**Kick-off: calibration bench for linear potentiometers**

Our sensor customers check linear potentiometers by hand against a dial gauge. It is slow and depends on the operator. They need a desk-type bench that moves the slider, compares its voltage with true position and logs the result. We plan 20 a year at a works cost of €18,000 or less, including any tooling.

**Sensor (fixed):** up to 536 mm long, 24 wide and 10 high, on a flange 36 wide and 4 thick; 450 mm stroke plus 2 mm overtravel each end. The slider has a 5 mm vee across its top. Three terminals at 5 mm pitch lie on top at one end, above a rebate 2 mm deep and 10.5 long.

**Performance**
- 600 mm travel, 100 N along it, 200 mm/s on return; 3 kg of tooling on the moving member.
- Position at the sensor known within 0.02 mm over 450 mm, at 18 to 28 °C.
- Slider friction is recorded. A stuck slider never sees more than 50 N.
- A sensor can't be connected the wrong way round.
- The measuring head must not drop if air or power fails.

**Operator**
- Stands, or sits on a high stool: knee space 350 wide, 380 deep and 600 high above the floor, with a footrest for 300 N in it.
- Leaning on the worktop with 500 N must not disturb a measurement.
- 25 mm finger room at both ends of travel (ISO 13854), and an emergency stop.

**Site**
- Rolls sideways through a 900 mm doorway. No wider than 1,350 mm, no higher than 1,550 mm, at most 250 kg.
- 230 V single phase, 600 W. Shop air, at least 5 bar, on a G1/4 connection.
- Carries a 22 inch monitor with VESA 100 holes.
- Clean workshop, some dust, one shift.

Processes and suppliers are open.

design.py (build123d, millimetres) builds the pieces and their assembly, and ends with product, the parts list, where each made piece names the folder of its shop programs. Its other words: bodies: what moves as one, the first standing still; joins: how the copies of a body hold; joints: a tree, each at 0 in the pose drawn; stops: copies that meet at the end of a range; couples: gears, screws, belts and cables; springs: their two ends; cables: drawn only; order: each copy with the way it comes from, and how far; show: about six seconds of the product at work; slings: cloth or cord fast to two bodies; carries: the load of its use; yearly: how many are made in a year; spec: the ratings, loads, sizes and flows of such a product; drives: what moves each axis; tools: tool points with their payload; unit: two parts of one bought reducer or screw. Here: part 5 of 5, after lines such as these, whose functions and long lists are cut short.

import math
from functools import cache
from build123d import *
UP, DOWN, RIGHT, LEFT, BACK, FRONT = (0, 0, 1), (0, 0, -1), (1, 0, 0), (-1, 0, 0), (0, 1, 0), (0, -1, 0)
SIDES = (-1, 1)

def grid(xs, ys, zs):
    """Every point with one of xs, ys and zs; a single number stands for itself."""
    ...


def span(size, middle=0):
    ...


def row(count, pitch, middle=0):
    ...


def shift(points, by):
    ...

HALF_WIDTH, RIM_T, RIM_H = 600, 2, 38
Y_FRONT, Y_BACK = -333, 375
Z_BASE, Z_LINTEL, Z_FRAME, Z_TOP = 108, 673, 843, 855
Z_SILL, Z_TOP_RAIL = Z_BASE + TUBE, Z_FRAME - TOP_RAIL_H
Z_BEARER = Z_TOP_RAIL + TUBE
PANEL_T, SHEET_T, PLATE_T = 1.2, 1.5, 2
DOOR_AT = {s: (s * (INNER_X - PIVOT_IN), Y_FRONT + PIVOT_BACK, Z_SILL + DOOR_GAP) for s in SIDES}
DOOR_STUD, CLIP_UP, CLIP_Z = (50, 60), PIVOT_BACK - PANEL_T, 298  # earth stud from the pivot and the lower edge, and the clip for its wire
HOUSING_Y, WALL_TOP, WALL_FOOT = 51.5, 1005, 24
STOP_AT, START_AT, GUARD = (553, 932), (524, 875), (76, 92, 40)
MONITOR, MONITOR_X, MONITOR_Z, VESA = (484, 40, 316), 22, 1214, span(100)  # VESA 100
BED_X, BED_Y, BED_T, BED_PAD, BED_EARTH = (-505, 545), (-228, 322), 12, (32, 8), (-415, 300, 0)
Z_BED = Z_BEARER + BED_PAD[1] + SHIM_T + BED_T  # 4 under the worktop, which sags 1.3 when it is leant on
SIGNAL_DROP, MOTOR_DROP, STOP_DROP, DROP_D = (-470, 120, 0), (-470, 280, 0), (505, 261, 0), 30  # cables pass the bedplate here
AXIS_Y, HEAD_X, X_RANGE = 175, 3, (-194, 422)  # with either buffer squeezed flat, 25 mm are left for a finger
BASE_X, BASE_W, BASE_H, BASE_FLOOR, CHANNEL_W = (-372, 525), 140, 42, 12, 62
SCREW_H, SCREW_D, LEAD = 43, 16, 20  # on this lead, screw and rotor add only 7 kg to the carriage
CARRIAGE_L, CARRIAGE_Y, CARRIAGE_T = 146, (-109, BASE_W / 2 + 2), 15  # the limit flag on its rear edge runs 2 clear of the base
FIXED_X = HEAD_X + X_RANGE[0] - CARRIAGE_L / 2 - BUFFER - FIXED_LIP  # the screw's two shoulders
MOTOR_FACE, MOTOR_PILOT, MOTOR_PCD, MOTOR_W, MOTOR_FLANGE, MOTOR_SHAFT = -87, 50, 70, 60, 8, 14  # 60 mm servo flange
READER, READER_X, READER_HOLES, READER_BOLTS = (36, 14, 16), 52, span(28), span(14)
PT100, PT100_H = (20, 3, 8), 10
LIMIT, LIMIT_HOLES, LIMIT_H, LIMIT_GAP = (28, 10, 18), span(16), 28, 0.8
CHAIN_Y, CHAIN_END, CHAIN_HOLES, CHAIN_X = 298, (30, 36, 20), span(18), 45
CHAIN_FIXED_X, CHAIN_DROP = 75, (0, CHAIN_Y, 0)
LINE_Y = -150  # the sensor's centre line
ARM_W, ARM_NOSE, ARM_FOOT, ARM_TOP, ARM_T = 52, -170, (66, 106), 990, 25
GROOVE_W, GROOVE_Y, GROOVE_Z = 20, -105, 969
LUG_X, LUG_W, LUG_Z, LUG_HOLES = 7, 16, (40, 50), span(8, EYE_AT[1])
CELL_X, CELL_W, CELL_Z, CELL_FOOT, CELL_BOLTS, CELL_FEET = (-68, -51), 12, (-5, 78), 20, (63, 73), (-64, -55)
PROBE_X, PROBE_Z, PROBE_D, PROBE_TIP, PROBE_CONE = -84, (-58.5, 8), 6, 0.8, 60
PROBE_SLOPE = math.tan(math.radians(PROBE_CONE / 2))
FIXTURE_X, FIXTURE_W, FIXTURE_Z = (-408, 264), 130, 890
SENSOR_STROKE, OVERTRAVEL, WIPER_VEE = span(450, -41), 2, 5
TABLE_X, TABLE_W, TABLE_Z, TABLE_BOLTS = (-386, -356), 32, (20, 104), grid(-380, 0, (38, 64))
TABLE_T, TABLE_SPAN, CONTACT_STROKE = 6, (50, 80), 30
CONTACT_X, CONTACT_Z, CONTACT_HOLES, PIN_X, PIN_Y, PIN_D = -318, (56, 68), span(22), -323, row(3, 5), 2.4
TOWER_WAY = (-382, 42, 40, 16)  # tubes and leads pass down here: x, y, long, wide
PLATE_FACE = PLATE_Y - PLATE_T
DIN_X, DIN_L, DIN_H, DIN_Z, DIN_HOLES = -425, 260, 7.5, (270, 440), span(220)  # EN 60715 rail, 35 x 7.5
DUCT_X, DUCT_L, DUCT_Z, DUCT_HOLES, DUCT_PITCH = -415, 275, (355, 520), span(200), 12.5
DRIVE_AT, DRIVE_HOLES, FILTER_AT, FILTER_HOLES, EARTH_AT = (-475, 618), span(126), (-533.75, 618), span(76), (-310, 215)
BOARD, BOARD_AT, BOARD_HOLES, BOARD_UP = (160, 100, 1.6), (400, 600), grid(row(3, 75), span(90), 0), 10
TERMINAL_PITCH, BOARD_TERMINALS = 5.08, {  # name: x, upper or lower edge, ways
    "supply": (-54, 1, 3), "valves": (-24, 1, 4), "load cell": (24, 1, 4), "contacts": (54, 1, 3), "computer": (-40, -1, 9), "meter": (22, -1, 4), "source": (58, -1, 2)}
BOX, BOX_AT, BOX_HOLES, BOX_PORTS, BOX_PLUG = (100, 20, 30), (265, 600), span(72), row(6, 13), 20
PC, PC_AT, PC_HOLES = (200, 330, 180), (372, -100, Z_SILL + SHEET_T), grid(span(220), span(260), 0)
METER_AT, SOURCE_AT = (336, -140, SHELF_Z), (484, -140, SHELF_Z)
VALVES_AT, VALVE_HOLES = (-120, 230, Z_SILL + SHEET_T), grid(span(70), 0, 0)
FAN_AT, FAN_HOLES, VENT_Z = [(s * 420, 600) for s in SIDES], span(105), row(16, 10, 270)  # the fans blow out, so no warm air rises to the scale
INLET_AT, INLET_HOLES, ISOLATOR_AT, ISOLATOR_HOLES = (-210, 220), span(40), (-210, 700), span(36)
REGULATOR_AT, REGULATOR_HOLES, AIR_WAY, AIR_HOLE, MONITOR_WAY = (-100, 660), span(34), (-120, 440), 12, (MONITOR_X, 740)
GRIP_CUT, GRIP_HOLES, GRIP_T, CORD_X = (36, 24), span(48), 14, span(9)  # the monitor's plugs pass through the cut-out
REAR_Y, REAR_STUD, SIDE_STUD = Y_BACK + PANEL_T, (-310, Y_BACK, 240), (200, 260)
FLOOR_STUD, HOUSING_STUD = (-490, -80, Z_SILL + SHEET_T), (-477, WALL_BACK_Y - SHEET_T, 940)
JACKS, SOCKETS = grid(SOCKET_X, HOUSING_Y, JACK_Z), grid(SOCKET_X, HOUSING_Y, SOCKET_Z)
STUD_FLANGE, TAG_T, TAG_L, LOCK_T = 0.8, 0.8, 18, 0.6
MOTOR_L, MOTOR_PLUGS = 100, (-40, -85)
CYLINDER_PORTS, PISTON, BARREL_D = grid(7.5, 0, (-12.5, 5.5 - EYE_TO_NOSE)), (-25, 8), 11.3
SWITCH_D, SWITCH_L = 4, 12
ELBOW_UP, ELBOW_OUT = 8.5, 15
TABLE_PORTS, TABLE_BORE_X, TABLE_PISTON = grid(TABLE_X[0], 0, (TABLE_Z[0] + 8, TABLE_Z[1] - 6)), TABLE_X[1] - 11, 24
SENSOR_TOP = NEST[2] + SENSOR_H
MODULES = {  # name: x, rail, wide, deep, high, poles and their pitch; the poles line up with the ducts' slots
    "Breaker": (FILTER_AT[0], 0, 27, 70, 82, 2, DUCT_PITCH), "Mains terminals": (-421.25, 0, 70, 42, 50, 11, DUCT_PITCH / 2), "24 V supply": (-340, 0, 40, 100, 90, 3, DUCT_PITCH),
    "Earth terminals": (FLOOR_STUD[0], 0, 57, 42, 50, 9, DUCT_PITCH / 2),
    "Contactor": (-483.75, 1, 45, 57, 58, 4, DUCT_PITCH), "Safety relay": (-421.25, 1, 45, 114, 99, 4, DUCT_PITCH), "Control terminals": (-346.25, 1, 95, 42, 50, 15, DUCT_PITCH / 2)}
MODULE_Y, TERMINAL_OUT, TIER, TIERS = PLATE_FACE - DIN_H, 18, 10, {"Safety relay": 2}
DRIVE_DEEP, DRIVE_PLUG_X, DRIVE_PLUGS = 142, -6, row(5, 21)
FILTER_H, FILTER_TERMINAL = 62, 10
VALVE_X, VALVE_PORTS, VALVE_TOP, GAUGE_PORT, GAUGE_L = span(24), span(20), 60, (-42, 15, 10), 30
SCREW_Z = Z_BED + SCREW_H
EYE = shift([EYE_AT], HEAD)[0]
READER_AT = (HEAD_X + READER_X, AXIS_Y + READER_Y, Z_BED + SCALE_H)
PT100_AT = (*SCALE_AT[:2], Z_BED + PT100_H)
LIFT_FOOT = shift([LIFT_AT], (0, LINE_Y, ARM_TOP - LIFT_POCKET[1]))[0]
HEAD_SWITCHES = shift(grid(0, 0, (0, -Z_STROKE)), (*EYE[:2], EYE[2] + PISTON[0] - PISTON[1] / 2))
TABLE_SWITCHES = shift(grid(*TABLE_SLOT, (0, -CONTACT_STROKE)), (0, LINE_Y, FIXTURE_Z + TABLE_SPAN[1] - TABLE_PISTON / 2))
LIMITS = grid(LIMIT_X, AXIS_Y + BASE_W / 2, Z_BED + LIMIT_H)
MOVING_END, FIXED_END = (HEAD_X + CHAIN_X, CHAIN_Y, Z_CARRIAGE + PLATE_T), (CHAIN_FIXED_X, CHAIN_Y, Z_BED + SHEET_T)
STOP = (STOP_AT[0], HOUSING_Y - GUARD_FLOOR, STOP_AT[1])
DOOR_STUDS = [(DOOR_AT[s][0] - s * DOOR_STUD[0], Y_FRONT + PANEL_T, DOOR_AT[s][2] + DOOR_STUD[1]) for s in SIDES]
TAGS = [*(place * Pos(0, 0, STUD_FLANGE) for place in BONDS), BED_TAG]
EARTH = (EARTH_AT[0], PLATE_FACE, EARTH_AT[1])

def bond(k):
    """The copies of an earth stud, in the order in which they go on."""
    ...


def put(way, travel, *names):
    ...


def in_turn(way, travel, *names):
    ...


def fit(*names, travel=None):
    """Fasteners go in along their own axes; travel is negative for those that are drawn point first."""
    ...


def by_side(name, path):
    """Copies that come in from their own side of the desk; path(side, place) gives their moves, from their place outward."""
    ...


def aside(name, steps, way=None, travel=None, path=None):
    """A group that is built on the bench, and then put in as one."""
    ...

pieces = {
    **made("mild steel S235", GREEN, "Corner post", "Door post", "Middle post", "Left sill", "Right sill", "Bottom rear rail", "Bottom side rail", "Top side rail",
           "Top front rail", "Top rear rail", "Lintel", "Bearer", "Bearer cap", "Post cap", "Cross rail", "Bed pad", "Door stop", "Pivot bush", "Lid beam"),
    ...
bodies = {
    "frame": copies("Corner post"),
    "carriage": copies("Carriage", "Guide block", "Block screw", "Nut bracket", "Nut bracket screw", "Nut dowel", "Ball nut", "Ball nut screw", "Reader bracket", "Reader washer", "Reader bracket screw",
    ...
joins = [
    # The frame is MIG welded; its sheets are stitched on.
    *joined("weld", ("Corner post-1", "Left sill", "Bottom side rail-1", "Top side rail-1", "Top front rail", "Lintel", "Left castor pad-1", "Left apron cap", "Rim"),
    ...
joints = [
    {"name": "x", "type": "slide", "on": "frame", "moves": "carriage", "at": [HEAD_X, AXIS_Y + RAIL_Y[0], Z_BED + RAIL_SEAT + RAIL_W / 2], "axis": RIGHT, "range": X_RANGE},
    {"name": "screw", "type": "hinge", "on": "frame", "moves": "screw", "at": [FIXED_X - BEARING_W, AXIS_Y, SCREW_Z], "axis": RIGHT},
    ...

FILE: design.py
# ---- Cables and tubes

def cable(d, finish, *route):
    """Runs from corner to corner, bent to four diameters; a body's name in the route holds for the corners after it."""
    body, points = "frame", []
    for item in route:
        body, points = (item, points) if isinstance(item, str) else (body, points + [(body, Vector(item))])
    ways = [(b - a).normalized() for (_, a), (_, b) in zip(points, points[1:])]
    through = []
    for (body, p), a, b in zip(points, ways[:1] + ways, ways + ways[-1:]):
        back = 4 * d * math.tan(math.radians(a.get_angle(b)) / 2)
        for spot, way in ((p - a * back, a), (p + b * back, b)):
            if not through or math.dist(through[-1][1], tuple(spot)) > 1:
                through.append([body, [round(v, 1) for v in spot], [round(v, 3) for v in way]])
    return {"d": d, "finish": finish, "through": through}


def walk(start, *moves):
    """Corners from start on; each move, such as "z", 700, takes the coordinates that it names to new values."""
    points, moves = [tuple(start)], list(moves)
    while moves:
        axes = moves.pop(0)
        to = {axis: moves.pop(0) for axis in axes}
        points.append(tuple(to.get(axis, v) for axis, v in zip("xyz", points[-1])))
    return points


def pole(name, k, side, tier=0):
    """Terminal k of a unit on the rails, at its top (1) or bottom (-1)."""
    x, rail, _, _, high, poles, pitch = MODULES[name]
    return row(poles, pitch, x)[k], MODULE_Y - TERMINAL_OUT + tier * TIER, DIN_Z[rail] + side * high / 2


def link(start, z, end):
    """From one terminal to another, along the duct at height z."""
    return *walk(start, "z", z, "xy", *end[:2]), end


def socket(k):
    """Plug k on top of the switch box."""
    return BOX_AT[0] + BOX_PORTS[k], PLATE_FACE - BOX[1] / 2, BOX_AT[1] + BOX[2] / 2 + BOX_PLUG


def terminal(name, way=0):
    """The mouth of a terminal block on the board, so many ways from its middle."""
    x, side, _ = BOARD_TERMINALS[name]
    return BOARD_AT[0] + x + way * TERMINAL_PITCH, PLATE_FACE - BOARD_UP - BOARD[2] - 4, BOARD_AT[1] + side * (BOARD[1] / 2 - 2)


def meet(points, z, end):
    """Goes on from the last corner: to the height z, along the desk, to the front or back, and up or down into end."""
    moves = [item for axis, v, now in zip("zxy", (z, *end[:2]), (points[-1][2], *points[-1][:2])) if abs(v - now) > 0.01 for item in (axis, v)]
    return *points, *walk(points[-1], *moves)[1:], end


def to_card(points, k):
    """Goes on from the last corner to plug k of the computer's cards."""
    x, z = row(7, 24, PC_AT[0])[k], PC_AT[2] + 140
    return *points, *walk(points[-1], "x", x, "z", z, "y", PC_AT[1] + PC[1] / 2 + 10)[1:]


def to_drive(points, k, dx=0):
    """Goes on from the last corner, over the backplate, to plug k of the servo drive."""
    x, front = DRIVE_AT[0] + DRIVE_PLUG_X + dx, PLATE_FACE - DRIVE_DEEP
    return *points, *walk(points[-1], "z", OVER + 8 * (3 - k), "xy", x, front - 54 + 8 * k, "z", DRIVE_AT[1] + DRIVE_PLUGS[k], "y", front)[1:]


def up_to_drive(points, k, dx):
    """Goes on from the last corner, in front of the backplate, to plug k of the servo drive."""
    x, front = DRIVE_AT[0] + DRIVE_PLUG_X + dx, PLATE_FACE - DRIVE_DEEP
    return *points, *walk(points[-1], "xy", x, front - 20, "z", DRIVE_AT[1] + DRIVE_PLUGS[k], "y", front)[1:]


CHAIN_TOP, CHAIN_BOTTOM = MOVING_END[2] + CHAIN_END[2] / 2, FIXED_END[2] + CHAIN_END[2] / 2
CHAIN_MOUTH = MOVING_END[0] + CHAIN_END[0] / 2


def loop(y):
    """The drag chain's bend and its lower run."""
    x, r = CHAIN_MOUTH + CHAIN_END[0] / 2 + X_RANGE[1] / 2, (CHAIN_TOP - CHAIN_BOTTOM) / 2
    return [["frame", [x, y, CHAIN_TOP], RIGHT], ["frame", [x + r, y, CHAIN_BOTTOM + r], DOWN], ["frame", [x, y, CHAIN_BOTTOM], LEFT],
            ["frame", [CHAIN_FIXED_X + CHAIN_END[0] / 2, y, CHAIN_BOTTOM], LEFT]]


def chain_lead(k, start, end):
    """Lead k of the drag chain: from start along the arm's groove, under its guard, round the loop and down through the bedplate; end takes it on from there."""
    (d, finish, lane), y = CHAIN_LEADS[k], CHAIN_Y - row(len(CHAIN_LEADS), 4.5)[k]
    x = HEAD_X + lane
    groove = walk((x, GROOVE_Y + 16 + 4 * k, GROOVE_Z + 2.5), "y", ARM_FOOT[1] + 18, "z", CHAIN_TOP) if lane < GROOVE_W / 2 else [(x, ARM_FOOT[1] + 12, CHAIN_TOP)]
    lead = cable(d, finish, *start, "carriage", *groove, (x, y, CHAIN_TOP), (CHAIN_MOUTH, y, CHAIN_TOP))
    drop = walk((CHAIN_FIXED_X, y, CHAIN_BOTTOM), "x", CHAIN_DROP[0], "z", OVER - 50 - 6 * k)
    lead["through"] += loop(y) + cable(d, finish, *end(drop))["through"]
    return lead


MAINS, DC, EARTH_WIRE, CORD, SIGNAL, AIR = ("brown plastic", "blue plastic"), ("red plastic", "black plastic"), "green-yellow plastic", "black rubber", "grey plastic", "#7fb2e0 plastic"
UNDER, OVER, BETWEEN, BELOW_BED = 174, 700, 415, (Z_BEARER + Z_BED - BED_T) / 2  # heights at which cables pass the backplates, the shelf and the cross rail
CHAIN_LEADS = [(4, AIR, -7.5), (4, AIR, -3.5), (4, SIGNAL, 0.5), (3, CORD, 4.5), (3, CORD, 8), (4, SIGNAL, 14)]  # tubes, load cell, head switches, read head: size, finish, lane
ON_FLOOR = Z_SILL + SHEET_T + CLIP_UP
INLET_BACK, ISOLATOR_Y, METER_BACK = REAR_Y - 24, Y_BACK - 35, METER_AT[1] + 130
FILTER_POLES = [(x, MODULE_Y - TERMINAL_OUT) for x in row(3, DUCT_PITCH, FILTER_AT[0] + DUCT_PITCH / 2)]
FILTER_IN, FILTER_OUT = span(FILTER_H + 2 * FILTER_TERMINAL, FILTER_AT[1])
RESET_POLES, BESIDE_DRIVE = grid(span(6, START_AT[0]), HOUSING_Y + 28, START_AT[1]), (DRIVE_AT[0] + 24, MODULE_Y - TERMINAL_OUT, DRIVE_AT[1])
VALVE_TOPS = shift(grid(VALVE_X, VALVE_PORTS, VALVE_TOP), VALVES_AT)
HEAD_PORTS = shift(CYLINDER_PORTS[::-1], (EYE[0] + ELBOW_UP, EYE[1] + ELBOW_OUT - 4, EYE[2]))
TOWER_PORTS = shift(TABLE_PORTS, (-ELBOW_UP, LINE_Y + ELBOW_OUT - 4, FIXTURE_Z))
WAY_Y = LINE_Y + TOWER_WAY[1]


def to_earth(k, z, *moves):
    """Wire from bonding tag k, along the moves and under the power backplate at height z, to an earth terminal of its own."""
    start = tuple((TAGS[k - 1] * Pos(TAG_L - 4, 0, 2.3)).position)
    return meet(walk(start, *moves), z, pole("Earth terminals", {3: 5, 4: 0, 5: 1, 6: 4, 7: 2, 8: 3}[k], -1))


def from_button(k, start, y, end):
    """Wire k of the stop and reset buttons: round the end of the axis, down through the bedplate and over the backplate to end."""
    lane = row(6, 3.5, STOP_DROP[1])[k]
    return meet(walk(start, "y", y, "xz", BASE_X[1] + 10 + 3 * k, Z_TOP + 13, "y", lane, "x", STOP_DROP[0]), OVER + 14 - k, end)


def to_instrument(k, points, x):
    """Lead k goes on from the last corner, down through the bedplate and behind the knee opening to the back of an instrument."""
    return *points, *walk(points[-1], "y", row(7, 3.5, SIGNAL_DROP[1])[-1 - k], "x", SIGNAL_DROP[0], "z", 660, "x", x, "z", BETWEEN, "y", METER_BACK)[1:]


def to_monitor(k):
    """From the rear panel's cord grip up the back of the stand."""
    return walk((MONITOR_WAY[0] + CORD_X[k], Y_BACK - GRIP_T - 26, MONITOR_WAY[1]), "y", REAR_Y + 28, "z", MONITOR_Z - 80, "x", MONITOR_X + 90 * (2 * k - 1), "y", Y_BACK)


# Rails
#   230 V 3 A, from the inlet through isolator, 6 A breaker with its 30 mA trip and filter to the mains terminals: 24 V supply, computer, meter, sensor supply, monitor.
#   230 V 2 A, from those terminals through the contactor: the servo drive. The stop button drops it.
#   24 V 2.5 A, from the rail supply to the control terminals: safety relay and its four contacts, two fans, conditioner board, switch box.
#   24 V 0.25 A, from those terminals through the safety relay: both valves. The stop button drops it, and head and contacts rise.
#   15 V 0.1 A and 10 V 30 mA, made on the board: its amplifiers and the load cell. 5 V 0.1 A, from the computer's card: the read head.
#   0 to 12 V 1 A, from the sensor supply: the sensor on test, through the board's 100 mA fuse or the two upper sockets.
#   Earth, from the inlet to the mains terminals, which pass it to the cords, the 24 V supply and the earth terminals. From those, a wire each to
#   filter, servo drive, backplate, both doors, rear panel, both side panels, frame, housing and bedplate; no two share a terminal or a stud.
# Safety relay, a wire to each of its 16 terminals, from the left:
#   top, front tier: S11, S12, S21, S22, the stop button's two contacts; rear tier: S33 to the reset button, 24 to the valves, 34 and 44 to the drive's safe torque off
#   bottom, front tier: S34, 14 to the contactor's coil, A2, A1; rear tier: plus to 13, 23, 33 and 43
#   The reset loop runs from S33 through the button and the contactor's mirror contact to S34, so a welded contactor can't be reset.
# Motor and its encoder: servo drive (1.6 A, 5.8 A peak), by a 4 x 0.75 cable and a shielded one. No holding brake; with its torque off, the drive shorts the windings.
# Limit switches: the drive's control plug, a 3-core lead each. The drive is commanded by the computer's card, and reports a stop to it.
# Read head: the card's counter, through the drag chain. Load cell: the board's amplifier, through the arm's groove and the chain.
# Valves: the board's two transistors, a 2-core cable each; two tubes go to the head through the chain, and two to the tower.
# Head switches (through the chain), table switches (down the tower's way) and pressure switch: a 2-core lead each to the switch box, whose trunk goes to the card's 24 V inputs.
#   X homes and traverses only with the head up. It sweeps only with pressure on, contacts down and the pin seated: one that has missed the vee, or left it, stands 3.6 higher.
# Spring pins: the board's buffers, three wires down the tower's way. Four lower sockets and the scale's temperature sensor: the meter's scanner.
# Fans: the control terminals.
cables = [
    *(wire for k, colour in enumerate(MAINS) for wire in (
        cable(3, colour, *walk((INLET_AT[0] + 14 * k - 7, INLET_BACK, INLET_AT[1] - 2), "y", ISOLATOR_Y - 8, "z", ISOLATOR_AT[1] - 24)),
        cable(3, colour, *meet(walk((ISOLATOR_AT[0] + 14 * k - 7, ISOLATOR_Y, ISOLATOR_AT[1] + 24), "z", 745, "y", 300, "z", 470, "xy", -450, 200 - 8 * k), UNDER, pole("Breaker", k, -1))),
        cable(3, colour, pole("Breaker", k, 1), (*FILTER_POLES[k], FILTER_IN)),
        cable(3, colour, *meet(walk((*FILTER_POLES[k], FILTER_OUT), "z", 675 + 5 * k, "x", -572 - 5 * k), DUCT_Z[0] - 4 * k, pole("Mains terminals", 4 + 2 * k, 1))),
        cable(3, colour, *link(pole("Mains terminals", 2 * k, 1), DUCT_Z[0] + 4 * k, pole("Contactor", k, -1))),
        cable(3, colour, *up_to_drive(walk(pole("Contactor", k, 1), "z", 492), 0, 5 * k - 5)))),
    *(cable(3, colour, *link(pole("Mains terminals", 9 - k, -1), 202 - 5 * k, pole("24 V supply", k, -1))) for k, colour in enumerate((*MAINS, EARTH_WIRE))),
    cable(3, EARTH_WIRE, *meet(walk((INLET_AT[0], INLET_BACK, INLET_AT[1] + 4), "y", 300), UNDER, pole("Mains terminals", 5, -1))),
    cable(3, EARTH_WIRE, *link(pole("Mains terminals", 8, 1), DUCT_Z[0] - 2, pole("Earth terminals", 8, 1))),
    cable(3, EARTH_WIRE, pole("Earth terminals", 0, 1), (*FILTER_POLES[2], FILTER_IN)),
    cable(3, EARTH_WIRE, *up_to_drive(walk(pole("Earth terminals", 4, 1), "z", 325, "y", -60), 0, 5)),

    cable(3, EARTH_WIRE, *meet(walk((EARTH[0] - TAG_L + 4, PLATE_FACE - 2.3, EARTH[2]), "x", -400, "xy", -435, MODULE_Y - TERMINAL_OUT), EARTH[2], pole("Earth terminals", 8, -1))),
    *(cable(3, EARTH_WIRE, f"{side} door", *walk(shift([stud], (0, STUD_FLANGE + 2.3, TAG_L - 4))[0], "z", 255, "xyz", *DOOR_AT[s][:2], 275, "z", 320),
            "frame", *meet(walk((DOOR_AT[s][0], -285, 355), "y", -250, "z", ON_FLOOR, "y", lane), ON_FLOOR, pole("Earth terminals", k, -1)))
      for s, side, stud, lane, k in zip(SIDES, ("left", "right"), DOOR_STUDS, (-10, 112), (7, 6))),
    *(cable(3, EARTH_WIRE, *to_earth(*route)) for route in (
        (3, UNDER + 6, "z", UNDER + 6, "y", 310), (4, UNDER + 8), (5, UNDER + 8, "z", UNDER + 8, "y", 150), (6, FLOOR_STUD[2] + STUD_FLANGE + 2.3),
        (7, UNDER + 11, "z", 895, "y", MOTOR_DROP[1] + 6), (8, UNDER + 4, "x", -445, "xy", MOTOR_DROP[0], MOTOR_DROP[1] + 9))),
    cable(6, CORD, *walk(pole("Mains terminals", 3, -1), "z", UNDER, "y", 120, "x", PC_AT[0] - 60, "y", PC_AT[1] + PC[1] / 2)),
    *(cable(6, CORD, *walk(pole("Mains terminals", k, -1), "z", UNDER, "y", 141 - 7 * k, "x", x, "z", BETWEEN, "y", METER_BACK)) for k, x in ((2, METER_AT[0] - 80), (1, SOURCE_AT[0] + 18))),
    cable(6, CORD, *walk(pole("Mains terminals", 0, -1), "z", UNDER, "y", 290, "xy", *to_monitor(0)[0][:2]), *to_monitor(0)),
    *(wire for k, colour in enumerate(DC) for wire in (
        cable(2.5, colour, pole("24 V supply", k, 1), pole("Control terminals", 6 + 2 * k, -1)),
        cable(2.5, colour, *link(pole("Control terminals", 2 - 2 * k, -1), DUCT_Z[0] + 6 - 3 * k, pole("Safety relay", 3 - k, -1))))),
    *(cable(2.5, DC[0], *link(pole("Control terminals", way, -1), DUCT_Z[0] + 2 - 3 * k, pole("Safety relay", 3 - k, -1, 1))) for k, way in enumerate((4, 10, 12, 14))),
    *(cable(2.5, DC[0], *link(pole("Safety relay", k, -1), DUCT_Z[0] + 1 + 5 * k, pole("Contactor", 2 + k, -1))) for k in range(2)),
    cable(2.5, DC[1], *link(pole("Contactor", 3, 1), DUCT_Z[1] + 6, pole("Control terminals", 0, 1))),
    cable(2.5, DC[0], *meet(walk(pole("Safety relay", 1, 1, 1), "z", OVER + 5, "y", 156), OVER + 5, terminal("supply", -1))),
    *(cable(2.5, colour, *walk(start, "z", DRIVE_AT[1] + DRIVE_PLUGS[4] + dz, "y", PLATE_FACE - DRIVE_DEEP - 20, "x", DRIVE_AT[0] + DRIVE_PLUG_X, "y", PLATE_FACE - DRIVE_DEEP))
      for colour, start, dz in ((DC[0], pole("Safety relay", 2, 1, 1), 4), (DC[0], pole("Safety relay", 3, 1, 1), 0), (DC[1], pole("Control terminals", 2, 1), -4))),
    *(cable(2.5, DC[0], *from_button(k, start, STOP[1] + 62, pole("Safety relay", k, 1))) for k, start in enumerate(shift(grid(span(10), 47, span(28)), STOP))),
    cable(2.5, DC[0], *from_button(4, RESET_POLES[1], HOUSING_Y + 39, pole("Safety relay", 0, 1, 1))),
    cable(2.5, DC[0], *from_button(5, RESET_POLES[0], HOUSING_Y + 42, BESIDE_DRIVE), *link(BESIDE_DRIVE, DUCT_Z[1], pole("Contactor", 2, 1))[1:]),
    *(cable(4, CORD, *meet(walk((x, Y_BACK - 12, z + 60), "z", OVER, "y", 244), OVER, pole("Control terminals", k, 1))) for (x, z), k in zip(FAN_AT, (4, 6))),
    *(cable(4, SIGNAL, *meet(walk(pole("Control terminals", k, 1), "z", OVER, "y", y), OVER, end)) for k, y, end in ((8, 150, terminal("supply", 0.5)), (10, 136, socket(5)))),
    *(cable(4, CORD, *meet(walk((VALVES_AT[0] + x, VALVES_AT[1] - 62, VALVES_AT[2] + 37), "y", 146 - 5 * k), OVER - 6, terminal("valves", 2 * k - 1))) for k, x in enumerate(VALVE_X)),
    *(cable(d, finish, *to_drive(walk((FIXED_X + MOTOR_FACE + x, AXIS_Y + 11, SCREW_Z + MOTOR_W / 2 + 6), "y", 215, "xy", MOTOR_DROP[0] + dx, MOTOR_DROP[1] - 6), k))
      for k, (x, d, finish, dx) in enumerate(zip(MOTOR_PLUGS, (7, 6), ("orange plastic", SIGNAL), (5, -5)), 1)),
    *(cable(3, CORD, *to_drive(walk((x - LIMIT[0] / 2, y + LIMIT[1] / 2, z), "x", x - 35, "xz", x - 70, Z_BED + 8 - 4 * k, "x", -420, "xy", MOTOR_DROP[0] - 4 * k, MOTOR_DROP[1] + 2), 3, 4 * k - 4))
      for k, (x, y, z) in enumerate(LIMITS)),
    cable(5, SIGNAL, *to_drive(to_card([(-470, 200, 600)], 0)[::-1], 3, 4)),
    *(chain_lead(k, ["carriage", *walk(port, "y", GROOVE_Y + 16 + 4 * k)], lambda drop: meet(drop, drop[-1][2], VALVE_TOPS[2 + k])) for k, port in enumerate(HEAD_PORTS)),
    chain_lead(2, ["head", *walk((sum(CELL_X) / 2, LINE_Y + CELL_W / 2, ARM_TOP + 68), "y", GROOVE_Y + 10), "carriage", (HEAD_X + CHAIN_LEADS[2][2], GROOVE_Y + 24, ARM_TOP + 40)],
               lambda drop: meet(drop + walk(drop[-1], "y", 130, "x", 200)[1:], OVER, terminal("load cell"))),
    *(chain_lead(3 + k, ["carriage", *walk((x, y + BARREL_D / 2 + SWITCH_D + 1, z), "y", GROOVE_Y + 28 + 4 * k)],
                 lambda drop: meet(drop + walk(drop[-1], "y", 170, "x", socket(k)[0])[1:], OVER - 7, socket(k))) for k, (x, y, z) in enumerate(HEAD_SWITCHES)),
    chain_lead(5, ["carriage", *walk(shift([READER_AT], (READER[0] / 2, 0, 0))[0], "x", HEAD_X + CARRIAGE_L / 2 + 14, "z", CHAIN_TOP)],
               lambda drop: to_card(drop, 1)),
    {"d": 13, "finish": "black plastic", "through": [["carriage", [CHAIN_MOUTH, CHAIN_Y, CHAIN_TOP], RIGHT], *loop(CHAIN_Y)]},
    *(cable(4, AIR, *meet(walk(port, "y", WAY_Y, "xz", port[0] + 6 * k, FIXTURE_Z - 10, "z", BELOW_BED, "y", -70, "xy", -355 + 5 * k, 40, "y", 180 - 6 * k), 400 + 6 * k, VALVE_TOPS[k])) for k, port in enumerate(TOWER_PORTS)),
    *(cable(3, CORD, *meet(walk((x, LINE_Y + TABLE_W / 2, z), "y", WAY_Y, "xz", x - 4 * k, FIXTURE_Z - 10, "z", BELOW_BED, "y", -70, "xy", -333 - 4 * k, 40, "y", 122 + 3 * k), OVER - 7, socket(2 + k)))
      for k, (x, _, z) in enumerate(TABLE_SWITCHES)),
    cable(3, CORD, *meet(walk(shift([GAUGE_PORT], (VALVES_AT[0] - GAUGE_L, *VALVES_AT[1:]))[0], "x", VALVES_AT[0] - 90, "z", 640, "y", 176), OVER - 7, socket(4))),
    cable(5, SIGNAL, *to_card(walk((BOX_AT[0] - 25, PLATE_FACE - BOX[1] / 2, BOX_AT[1] - BOX[2] / 2), "z", BETWEEN, "y", 150), 6)),
    cable(6, AIR, *walk((REGULATOR_AT[0] - 38, REAR_Y + 24, REGULATOR_AT[1]), "x", REGULATOR_AT[0] - 66, "z", 580, "xyz", AIR_WAY[0], REAR_Y + 28, 500, "z", AIR_WAY[1],
                        "y", 315, "z", VALVES_AT[2] + 10, "y", VALVES_AT[1] + 44)),
    *(cable(2, colour, "contacts", *walk((PIN_X, LINE_Y + y, FIXTURE_Z + SENSOR_TOP + CONTACT_STROKE + 26), "z", 971, "y", WAY_Y - 10 - 3 * k, "x", PIN_X - 25),
            "frame", *meet(walk((TOWER_WAY[0] + 2.2 * k, WAY_Y, 968), "z", BELOW_BED, "y", -70, "xy", -345 + 2.2 * k, 40, "y", 118 - 3 * k), OVER - 4, terminal("contacts", 1 - k)))
      for k, (y, colour) in enumerate(zip(PIN_Y, ("red plastic", "white plastic", "black plastic")))),
    *(cable(2.5, DC[k % 2], *to_instrument(k, shift([jack], (0, post, 0)), x))
      for k, (jack, post, x) in enumerate(zip(JACKS + SOCKETS, (21, 21, 19, 19, 19, 19), (*span(8, SOURCE_AT[0]), *row(4, 8, METER_AT[0] + 70))))),
    cable(2.5, SIGNAL, *walk(shift([PT100_AT], (-PT100[0] / 2, -PT100[1] / 2, 0))[0], "x", BASE_X[0] - 20, "xy", SIGNAL_DROP[0], SIGNAL_DROP[1] - 10.5,
                             "z", 660, "x", METER_AT[0] + 90, "z", BETWEEN, "y", METER_BACK)),
    cable(5, SIGNAL, *to_card(walk(terminal("computer"), "z", BETWEEN, "y", 160), 5)),
    cable(5, SIGNAL, *walk(terminal("meter"), "z", METER_AT[2] + 70, "y", METER_BACK)),
    cable(4, SIGNAL, *walk(terminal("source"), "z", SOURCE_AT[2] + 70, "y", METER_BACK)),
    *(cable(4, CORD, *to_card(walk((x, METER_BACK, BETWEEN), "y", 170), k)) for k, x in ((3, METER_AT[0] - 20), (4, SOURCE_AT[0] + 10))),
    cable(6, CORD, *to_card(walk((*to_monitor(1)[0][:2], 560), "xy", 120, 200), 2)[::-1], *to_monitor(1)),
]

order = [
    *put(UP, 100, "Corner post", "Door post"),
    *put(DOWN, 120, "Left sill", "Right sill", "Bottom rear rail"), *put(UP, 20, "Pivot bush-1", "Pivot bush-3"),
    *put(DOWN, 120, "Bottom side rail"),
    *put(DOWN, 120, "Left castor pad", "Right castor pad"),
    *put(UP, 800, "Floor"),
    *put(UP, 800, "Middle post"),
    *put(UP, 500, "Shelf"),
    *put(FRONT, 100, "Door stop"),
    *in_turn(UP, 200, "Lintel", "Knee roof"), *put(DOWN, 20, "Pivot bush-2", "Pivot bush-4"),
    *put(UP, 150, "Top front rail", "Top rear rail", "Top side rail"),
    *put(UP, 150, "Bearer"), *put(FRONT, 60, "Bearer cap-1", "Bearer cap-3"), *put(BACK, 60, "Bearer cap-2", "Bearer cap-4"), *put(DOWN, 20, "Post cap"),
    *put(UP, 150, "Cross rail"),
    *put(UP, 50, "Bed pad"),
    *put(UP, 60, "Rim"),
    *put(FRONT, 100, "Apron"),
    *put(FRONT, 100, "Left apron cap", "Right apron cap"),
    *in_turn(UP, 20, *bond(6)), *fit("Rivet nut", "Floor nut", travel=20), *put(UP, 20, "Wire clip-3", "Wire clip-4"),
    *(step for k in range(1, 5) for step in put(DOWN, 120, *(f"Castor {part}-{k}" for part in ("plate", "body", "wheel", "foot")))),
    *fit("Castor screw"),
    {"put": ["Knee wall-1"], "path": [[30, 0, 0], [0, 0, -700]]}, {"put": ["Knee wall-2"], "path": [[-30, 0, 0], [0, 0, -700]]}, *fit("Knee washer", "Knee screw", travel=20),
    *put(DOWN, 150, "Ledge"), *put(DOWN, 30, "Ledge shim"), *fit("Ledge screw"),
    *put(UP, 800, "Knee back"), *fit("Knee back washer", "Knee back screw", travel=20),
    *aside("power", [*put(FRONT, 10, "Power backplate"), *put(BACK, 30, "Earth stud", "Backplate nut"), *in_turn(FRONT, 30, "Earth tag", "Earth washer", "Earth nut"),
                     *put(FRONT, 50, "Mounting rail", "Duct", "Servo drive", "Mains filter", "Filter terminal"), *fit("Mounting rail screw", "Duct screw", "Drive screw", "Filter screw"),
                     *put(FRONT, 150, *MODULES)], path=[[0, -20, 0], [-450, 0, 0]]),
    *aside("signal", [*put(FRONT, 10, "Signal backplate"), *put(BACK, 20, "Board standoff", "Box nut"), *put(FRONT, 30, "Conditioner board", "Switch box"),
                      *fit("Board screw", "Box screw")], path=[[0, -20, 0], [450, 0, 0]]),
    *by_side("Backplate screw", lambda s, _: [[0, -200, 0], [450 * s, 0, 0]]),
    *aside("valves", [*put(UP, 10, "Valve manifold"), *put(LEFT, 10, "Pressure switch")], UP, 700), *fit("Valve screw"),
    *put(FRONT, 500, "Computer"), *fit("Computer screw"),
    *put(FRONT, 450, "Slide channel-1", "Slide runner-1"), *put(FRONT, 450, "Slide channel-2", "Slide runner-2"), *put(DOWN, 30, "Slide shim"),
    *by_side("Slide screw", lambda s, _: [[-40 * s, 0, 0], [0, -450, 0]]),
    *aside("drawer", [*put(UP, 10, "Drawer tray"), *put(FRONT, 30, "Drawer front"), *put(DOWN, 30, "Drawer pull"), *fit("Pull screw"), *put(UP, 50, "Keyboard", "Mouse")], FRONT, 450),
    *by_side("Tray screw", lambda s, _: [[-20 * s, 0, 0], [0, 70, 0], [0, 0, 200]]),
    *put(UP, 30, "Door washer"),
    *(step for k, side in ((1, "Left"), (2, "Right")) for step in
      aside(f"{side} door", [*put(FRONT, 10, f"{side} door"), *in_turn(BACK, 20, *bond(k), f"Wire clip-{k}"),
                             *put(UP, 20, f"Strap stud-{k}"), *in_turn(DOWN, 20, f"Check strap-{k}", f"Strap washer-{k}", f"Strap nut-{k}"),
                             *put(FRONT, 40, f"Latch body-{k}", f"Latch handle-{k}"), *put(BACK, 12, f"Latch screw-{2 * k - 1}", f"Latch screw-{2 * k}")], FRONT, 80)),
    *by_side("Door pivot", lambda s, place: [[0, 0, 20 * round(place.z_axis.direction.Z)], [0, 100, 0], [200 * s, 0, 0]]),
    *put(DOWN, 20, "Strap washer-3", "Strap washer-4"), *by_side("Strap screw", lambda s, _: [[0, 0, -30], [0, 100, 0], [300 * s, 0, 0]]),
    *by_side("Latch cam", lambda s, _: [[0, 100, 0], [450 * s, 0, 0]]),
    *in_turn(RIGHT, 450, "Multimeter", "Sensor supply"),
    *put(UP, 40, "Bed shim"),
    *aside("bed", [*put(UP, 10, "Bedplate"), *put(UP, 25, "Base dowel", "Fixture dowel"),
                   *in_turn(UP, 10, "Bonding tag-8", "Bonding washer-8"), *fit("Bed earth screw")], UP, 60),
    *put(UP, 30, "Bed washer"), *fit("Bed screw"),
    *aside("top", [*put(UP, 10, "Worktop"), *put(DOWN, 15, "Worktop insert")], UP, 50), *by_side("Worktop screw", lambda s, _: [[0, 0, -100], [100 * s, 0, 0]]),
    *aside("housing", [*put(UP, 10, "Housing front"), *put(LEFT, 50, "Housing end-1"), *put(RIGHT, 50, "Housing end-2"), *put(BACK, 50, "Housing back"),
                       *fit("Wall nut", "Stand nut", travel=10), *in_turn(FRONT, 20, *bond(7))], UP, 60),
    *fit("Housing screw", travel=170),
    *put(FRONT, 30, "Excitation socket", "Measuring socket", "Reset button", "Stop guard"), *put(FRONT, 70, "Stop body", "Stop head"),
    *put(BACK, 35, "Excitation socket nut", "Measuring socket nut", "Reset nut", "Stop nut"), *put(BACK, 20, "Stop contacts"),
    *aside("axis", [
        *put(UP, 10, "Axis base"), *put(UP, 50, "Bracket dowel"), *put(FRONT, 10, "Scale", "Temperature sensor"),
        *put(UP, 50, "Guide rail"), *fit("Rail screw"), *put(LEFT, 450, "Guide block-1", "Guide block-2"), *put(RIGHT, 500, "Guide block-3", "Guide block-4"),
        *aside("spindle", [
            *put(UP, 10, "Ball screw", "Ball nut"), *put(RIGHT, 550, "Nut bracket"), *fit("Ball nut screw"), *put(LEFT, 80, "Motor bracket"),
            *put(LEFT, 110, "Fixed bearing outer-1", "Fixed bearing inner-1"), *put(LEFT, 110, "Fixed bearing outer-2", "Fixed bearing inner-2"),
            *in_turn(LEFT, 110, "Spacer ring", "Lock nut", "Bearing cap"), *fit("Cap screw"),
            *put(RIGHT, 30, "Far bearing outer", "Far bearing inner"), *put(RIGHT, 20, "Circlip"), *put(RIGHT, 40, "End block"), *fit("Buffer", travel=15)], UP, 100),
        *fit("Bracket screw", "End block screw"),
        *aside("coupling", [*put(LEFT, 10, "Screw hub", "Coupling spider", "Motor hub"), *fit("Hub screw", travel=25)], LEFT, 80), *put(LEFT, 60, "Servo motor", "Servo rotor"), *fit("Motor screw"),
        *aside("table", [*put(UP, 10, "Carriage"), *put(DOWN, 20, "Nut dowel"), *put(UP, 20, "Arm dowel"), *put(DOWN, 20, "Reader bracket"), *put(UP, 10, "Reader washer"), *fit("Reader bracket screw"),
                         *put(DOWN, 20, "Read head"), *fit("Read head screw"), *in_turn(BACK, 20, "Limit flag", "Flag washer"), *fit("Flag screw")], UP, 80),
        *fit("Block screw", "Nut bracket screw"), *put(BACK, 30, "Limit switch"), *fit("Limit screw")], UP, 200),
    *fit("Base screw"),
    *put(UP, 180, "Chain tray"), *put(UP, 180, "Chain end-1"), *fit("Chain tray screw"),
    *aside("chain bracket", [*put(UP, 10, "Chain bracket"), *fit("Chain nut", travel=10)], UP, 100), *fit("Chain bracket screw"), *put(UP, 100, "Chain end-2"), *fit("Moving end screw"),
    *aside("fixture", [
        *put(UP, 10, "Fixture base"), *put(UP, 20, "Clamp insert"), *put(UP, 30, "End stop", "Nest", "Tower post"), *fit("End stop screw", "Nest screw", "Tower screw"),
        *put(UP, 40, "Sensor", "Sensor terminals", "Wiper"), *put(UP, 40, "Clamp spring"), *put(UP, 40, "Clamp"), *fit("Clamp screw"),
        *put(BACK, 100, "Table cylinder", "Table"), *fit("Table screw"), *fit("Table elbow", travel=25), *in_turn(UP, 80, "Table switch-2", "Table switch-1"), *fit("Switch screw", travel=10),
        *aside("contacts", [*put(UP, 10, "Contact block"), *put(DOWN, 25, "Spring pin")], UP, 60), *fit("Contact screw")], UP, 60),
    *fit("Fixture screw"),
    *aside("head", [
        *put(UP, 10, "Arm"), *put(UP, 20, "Upright dowel"), *put(UP, 30, "Upright"), *fit("Upright screw"), *put(LEFT, 30, "Mini rail"), *fit("Mini rail screw"),
        *put(UP, 60, "Mini block"), *put(UP, 180, "Lift spring"),
        *aside("cylinder", [*put(UP, 10, "Head cylinder", "Head rod"), *put(DOWN, 20, "Rod nut"), *put(DOWN, 20, "Rod lug"), *put(DOWN, 15, "Spring guide"),
                            *fit("Head elbow", travel=10), *put(BACK, 20, "Head switch")], UP, 180),
        *put(UP, 30, "Eye spacer"), *fit("Eye screw"), *put(LEFT, 30, "Slide plate"), *fit("Mini block screw", "Lug screw"), *put(LEFT, 30, "Load cell"), *fit("Cell screw"),
        *put(DOWN, 50, "Probe bar"), *fit("Bar screw"),
        *put(UP, 90, "Probe pin"), *put(FRONT, 15, "Probe set screw"), *put(RIGHT, 20, "Rod adapter"), *put(UP, 20, "Thumb screw")], UP, 120),
    *fit("Arm screw"), *put(UP, 60, "Lead guard"), *fit("Lead guard washer", "Lead guard screw", travel=15),
    *put(BACK, 40, "Monitor stand"), *fit("Stand foot screw"), *put(UP, 330, "Monitor", "Screen"), *fit("Monitor screw"),
    *aside("lid", [*put(UP, 10, "Lid"), *put(DOWN, 40, "Lid beam"), *fit("Cover nut", travel=10), *put(UP, 15, "Baffle stud"), *put(DOWN, 30, "Baffle"), *put(DOWN, 15, "Baffle nut"),
                   *put(UP, 30, "Lid cover"), *put(UP, 30, "Lid grommet")], path=[[0, 0, 35], [0, -50, 0], [0, 0, 450]]),
    *fit("Cover washer", "Cover screw", travel=15), *fit("Stand screw"),
    *aside("rear", [*put(BACK, 10, "Rear panel"), *put(FRONT, 30, "Rear panel rib"), *in_turn(FRONT, 20, *bond(3)), *put(FRONT, 30, "Fan", "Isolator", "Cord grip"),
                    *put(BACK, 40, "Fan filter", "Isolator knob", "Mains inlet", "Filter regulator", "Air grommet"),
                    *fit("Fan screw", "Isolator screw", "Inlet screw", "Regulator screw", "Grip screw"), *put(FRONT, 30, "Inlet nut")], BACK, 100),
    *fit("Rear screw"),
    *aside("left side", [*put(LEFT, 10, "Side panel-1"), *in_turn(RIGHT, 20, *bond(4))], LEFT, 30),
    *aside("right side", [*put(RIGHT, 10, "Side panel-2"), *in_turn(LEFT, 20, *bond(5))], RIGHT, 30),
    *fit("Side screw"),
]

# The card ends a sweep at 20 N on the load cell; if the wiper is stuck, the pin rides out of it under a quarter of the cell's range.
# The drive's torque limit leaves 100 N of thrust. With screw and rotor the axis moves 11 kg: from 200 mm/s it stops in 2.3 mm, and meets a finger with 185 N.
# The scale's error along the sensor's line is mapped, and the head's give is taken off each reading by the load cell's force.
MOTOR_TORQUE, SCREW_EFFICIENCY, AIR_BAR, PISTON_D = (0.64, 1.91), 0.9, 3.5, 10
THRUST = [round(torque * 2 * math.pi * SCREW_EFFICIENCY / (LEAD / 1000)) for torque in MOTOR_TORQUE]
AIR_PULL = round(AIR_BAR / 10 * math.pi / 4 * (PISTON_D ** 2 - 4 ** 2))
SWEEP = [x - PROBE_X for x in SENSOR_STROKE]
Z_SEATED = round(ARM_TOP + PROBE_Z[0] - FIXTURE_Z - SENSOR_TOP + (WIPER_VEE - PROBE_TIP) / 2 / PROBE_SLOPE, 1)

product = {
    "name": "Linear potentiometer calibration bench",
    "yearly": 20,
    "pieces": pieces,
    "bodies": bodies,
    "joins": joins,
    "joints": joints,
    "stops": [{"joint": "x", "at": X_RANGE[0], "between": ["Carriage-1", "Buffer-1"]}, {"joint": "x", "at": X_RANGE[1], "between": ["Carriage-1", "Buffer-2"]},
              {"joint": "left door", "at": 0, "between": ["Left door-1", "Door stop-1"]}, {"joint": "right door", "at": 0, "between": ["Right door-1", "Door stop-2"]}],
    "springs": [{"copy": "Lift spring-1", "from": ["carriage", LIFT_FOOT], "to": ["head", (*LIFT_FOOT[:2], ARM_TOP + LUG_Z[0])]}],
    "slings": [["Check strap-1", "frame", "left door"], ["Check strap-2", "frame", "right door"]],
    "couples": [{"follows": "screw", "drive": "x", "ratio": -360 / LEAD, "between": ["Ball screw-1", "Ball nut-1"], "unit": True}],
    "drives": [{"joint": "x", "by": ["Servo motor-1", "Servo rotor-1"], "rated": THRUST[0], "peak": THRUST[1], "speed": 200, "brake": False},
               {"joint": "z", "by": ["Head cylinder-1", "Head rod-1"], "rated": AIR_PULL, "peak": AIR_PULL, "speed": 60},
               {"joint": "contacts", "by": ["Table cylinder-1", "Table-1"], "rated": AIR_PULL, "peak": AIR_PULL, "speed": 60}],
    "tools": [{"on": "Arm-1", "at": [HEAD_X, LINE_Y, ARM_TOP], "payload_kg": 3}],
    "cables": cables,
    "order": order,
    "carries": [{"on": ["Fixture base-1"], "newtons": 50}, {"on": ["Worktop-1"], "newtons": 500}],
    "show": [{"move": {"contacts": CONTACT_STROKE, "z": Z_SEATED}, "seconds": 0.6},
             {"move": {"x": SWEEP[0], "wiper": SWEEP[0]}, "seconds": 1.2},
             {"move": {"x": SWEEP[1], "wiper": SWEEP[1]}, "seconds": 2.6, "steady": True},
             {"move": {"x": 0, "wiper": 0}, "seconds": 1.8},
             {"move": {"contacts": 0, "z": 0}, "seconds": 0.6}],
    "spec": {"size": [2 * HALF_WIDTH, None, MONITOR_Z + MONITOR[2] / 2], "grams": 195000,
             "volts": 230, "watts": 600, "mates": [["Monitor stand-1", "VESA 100"], ["Filter regulator-1", "G1/4"]],
             "work": [{"drive": "x", "by": "motor", "out": "x", "travel": 600, "newtons": 100, "rated": THRUST[0]}]},
}
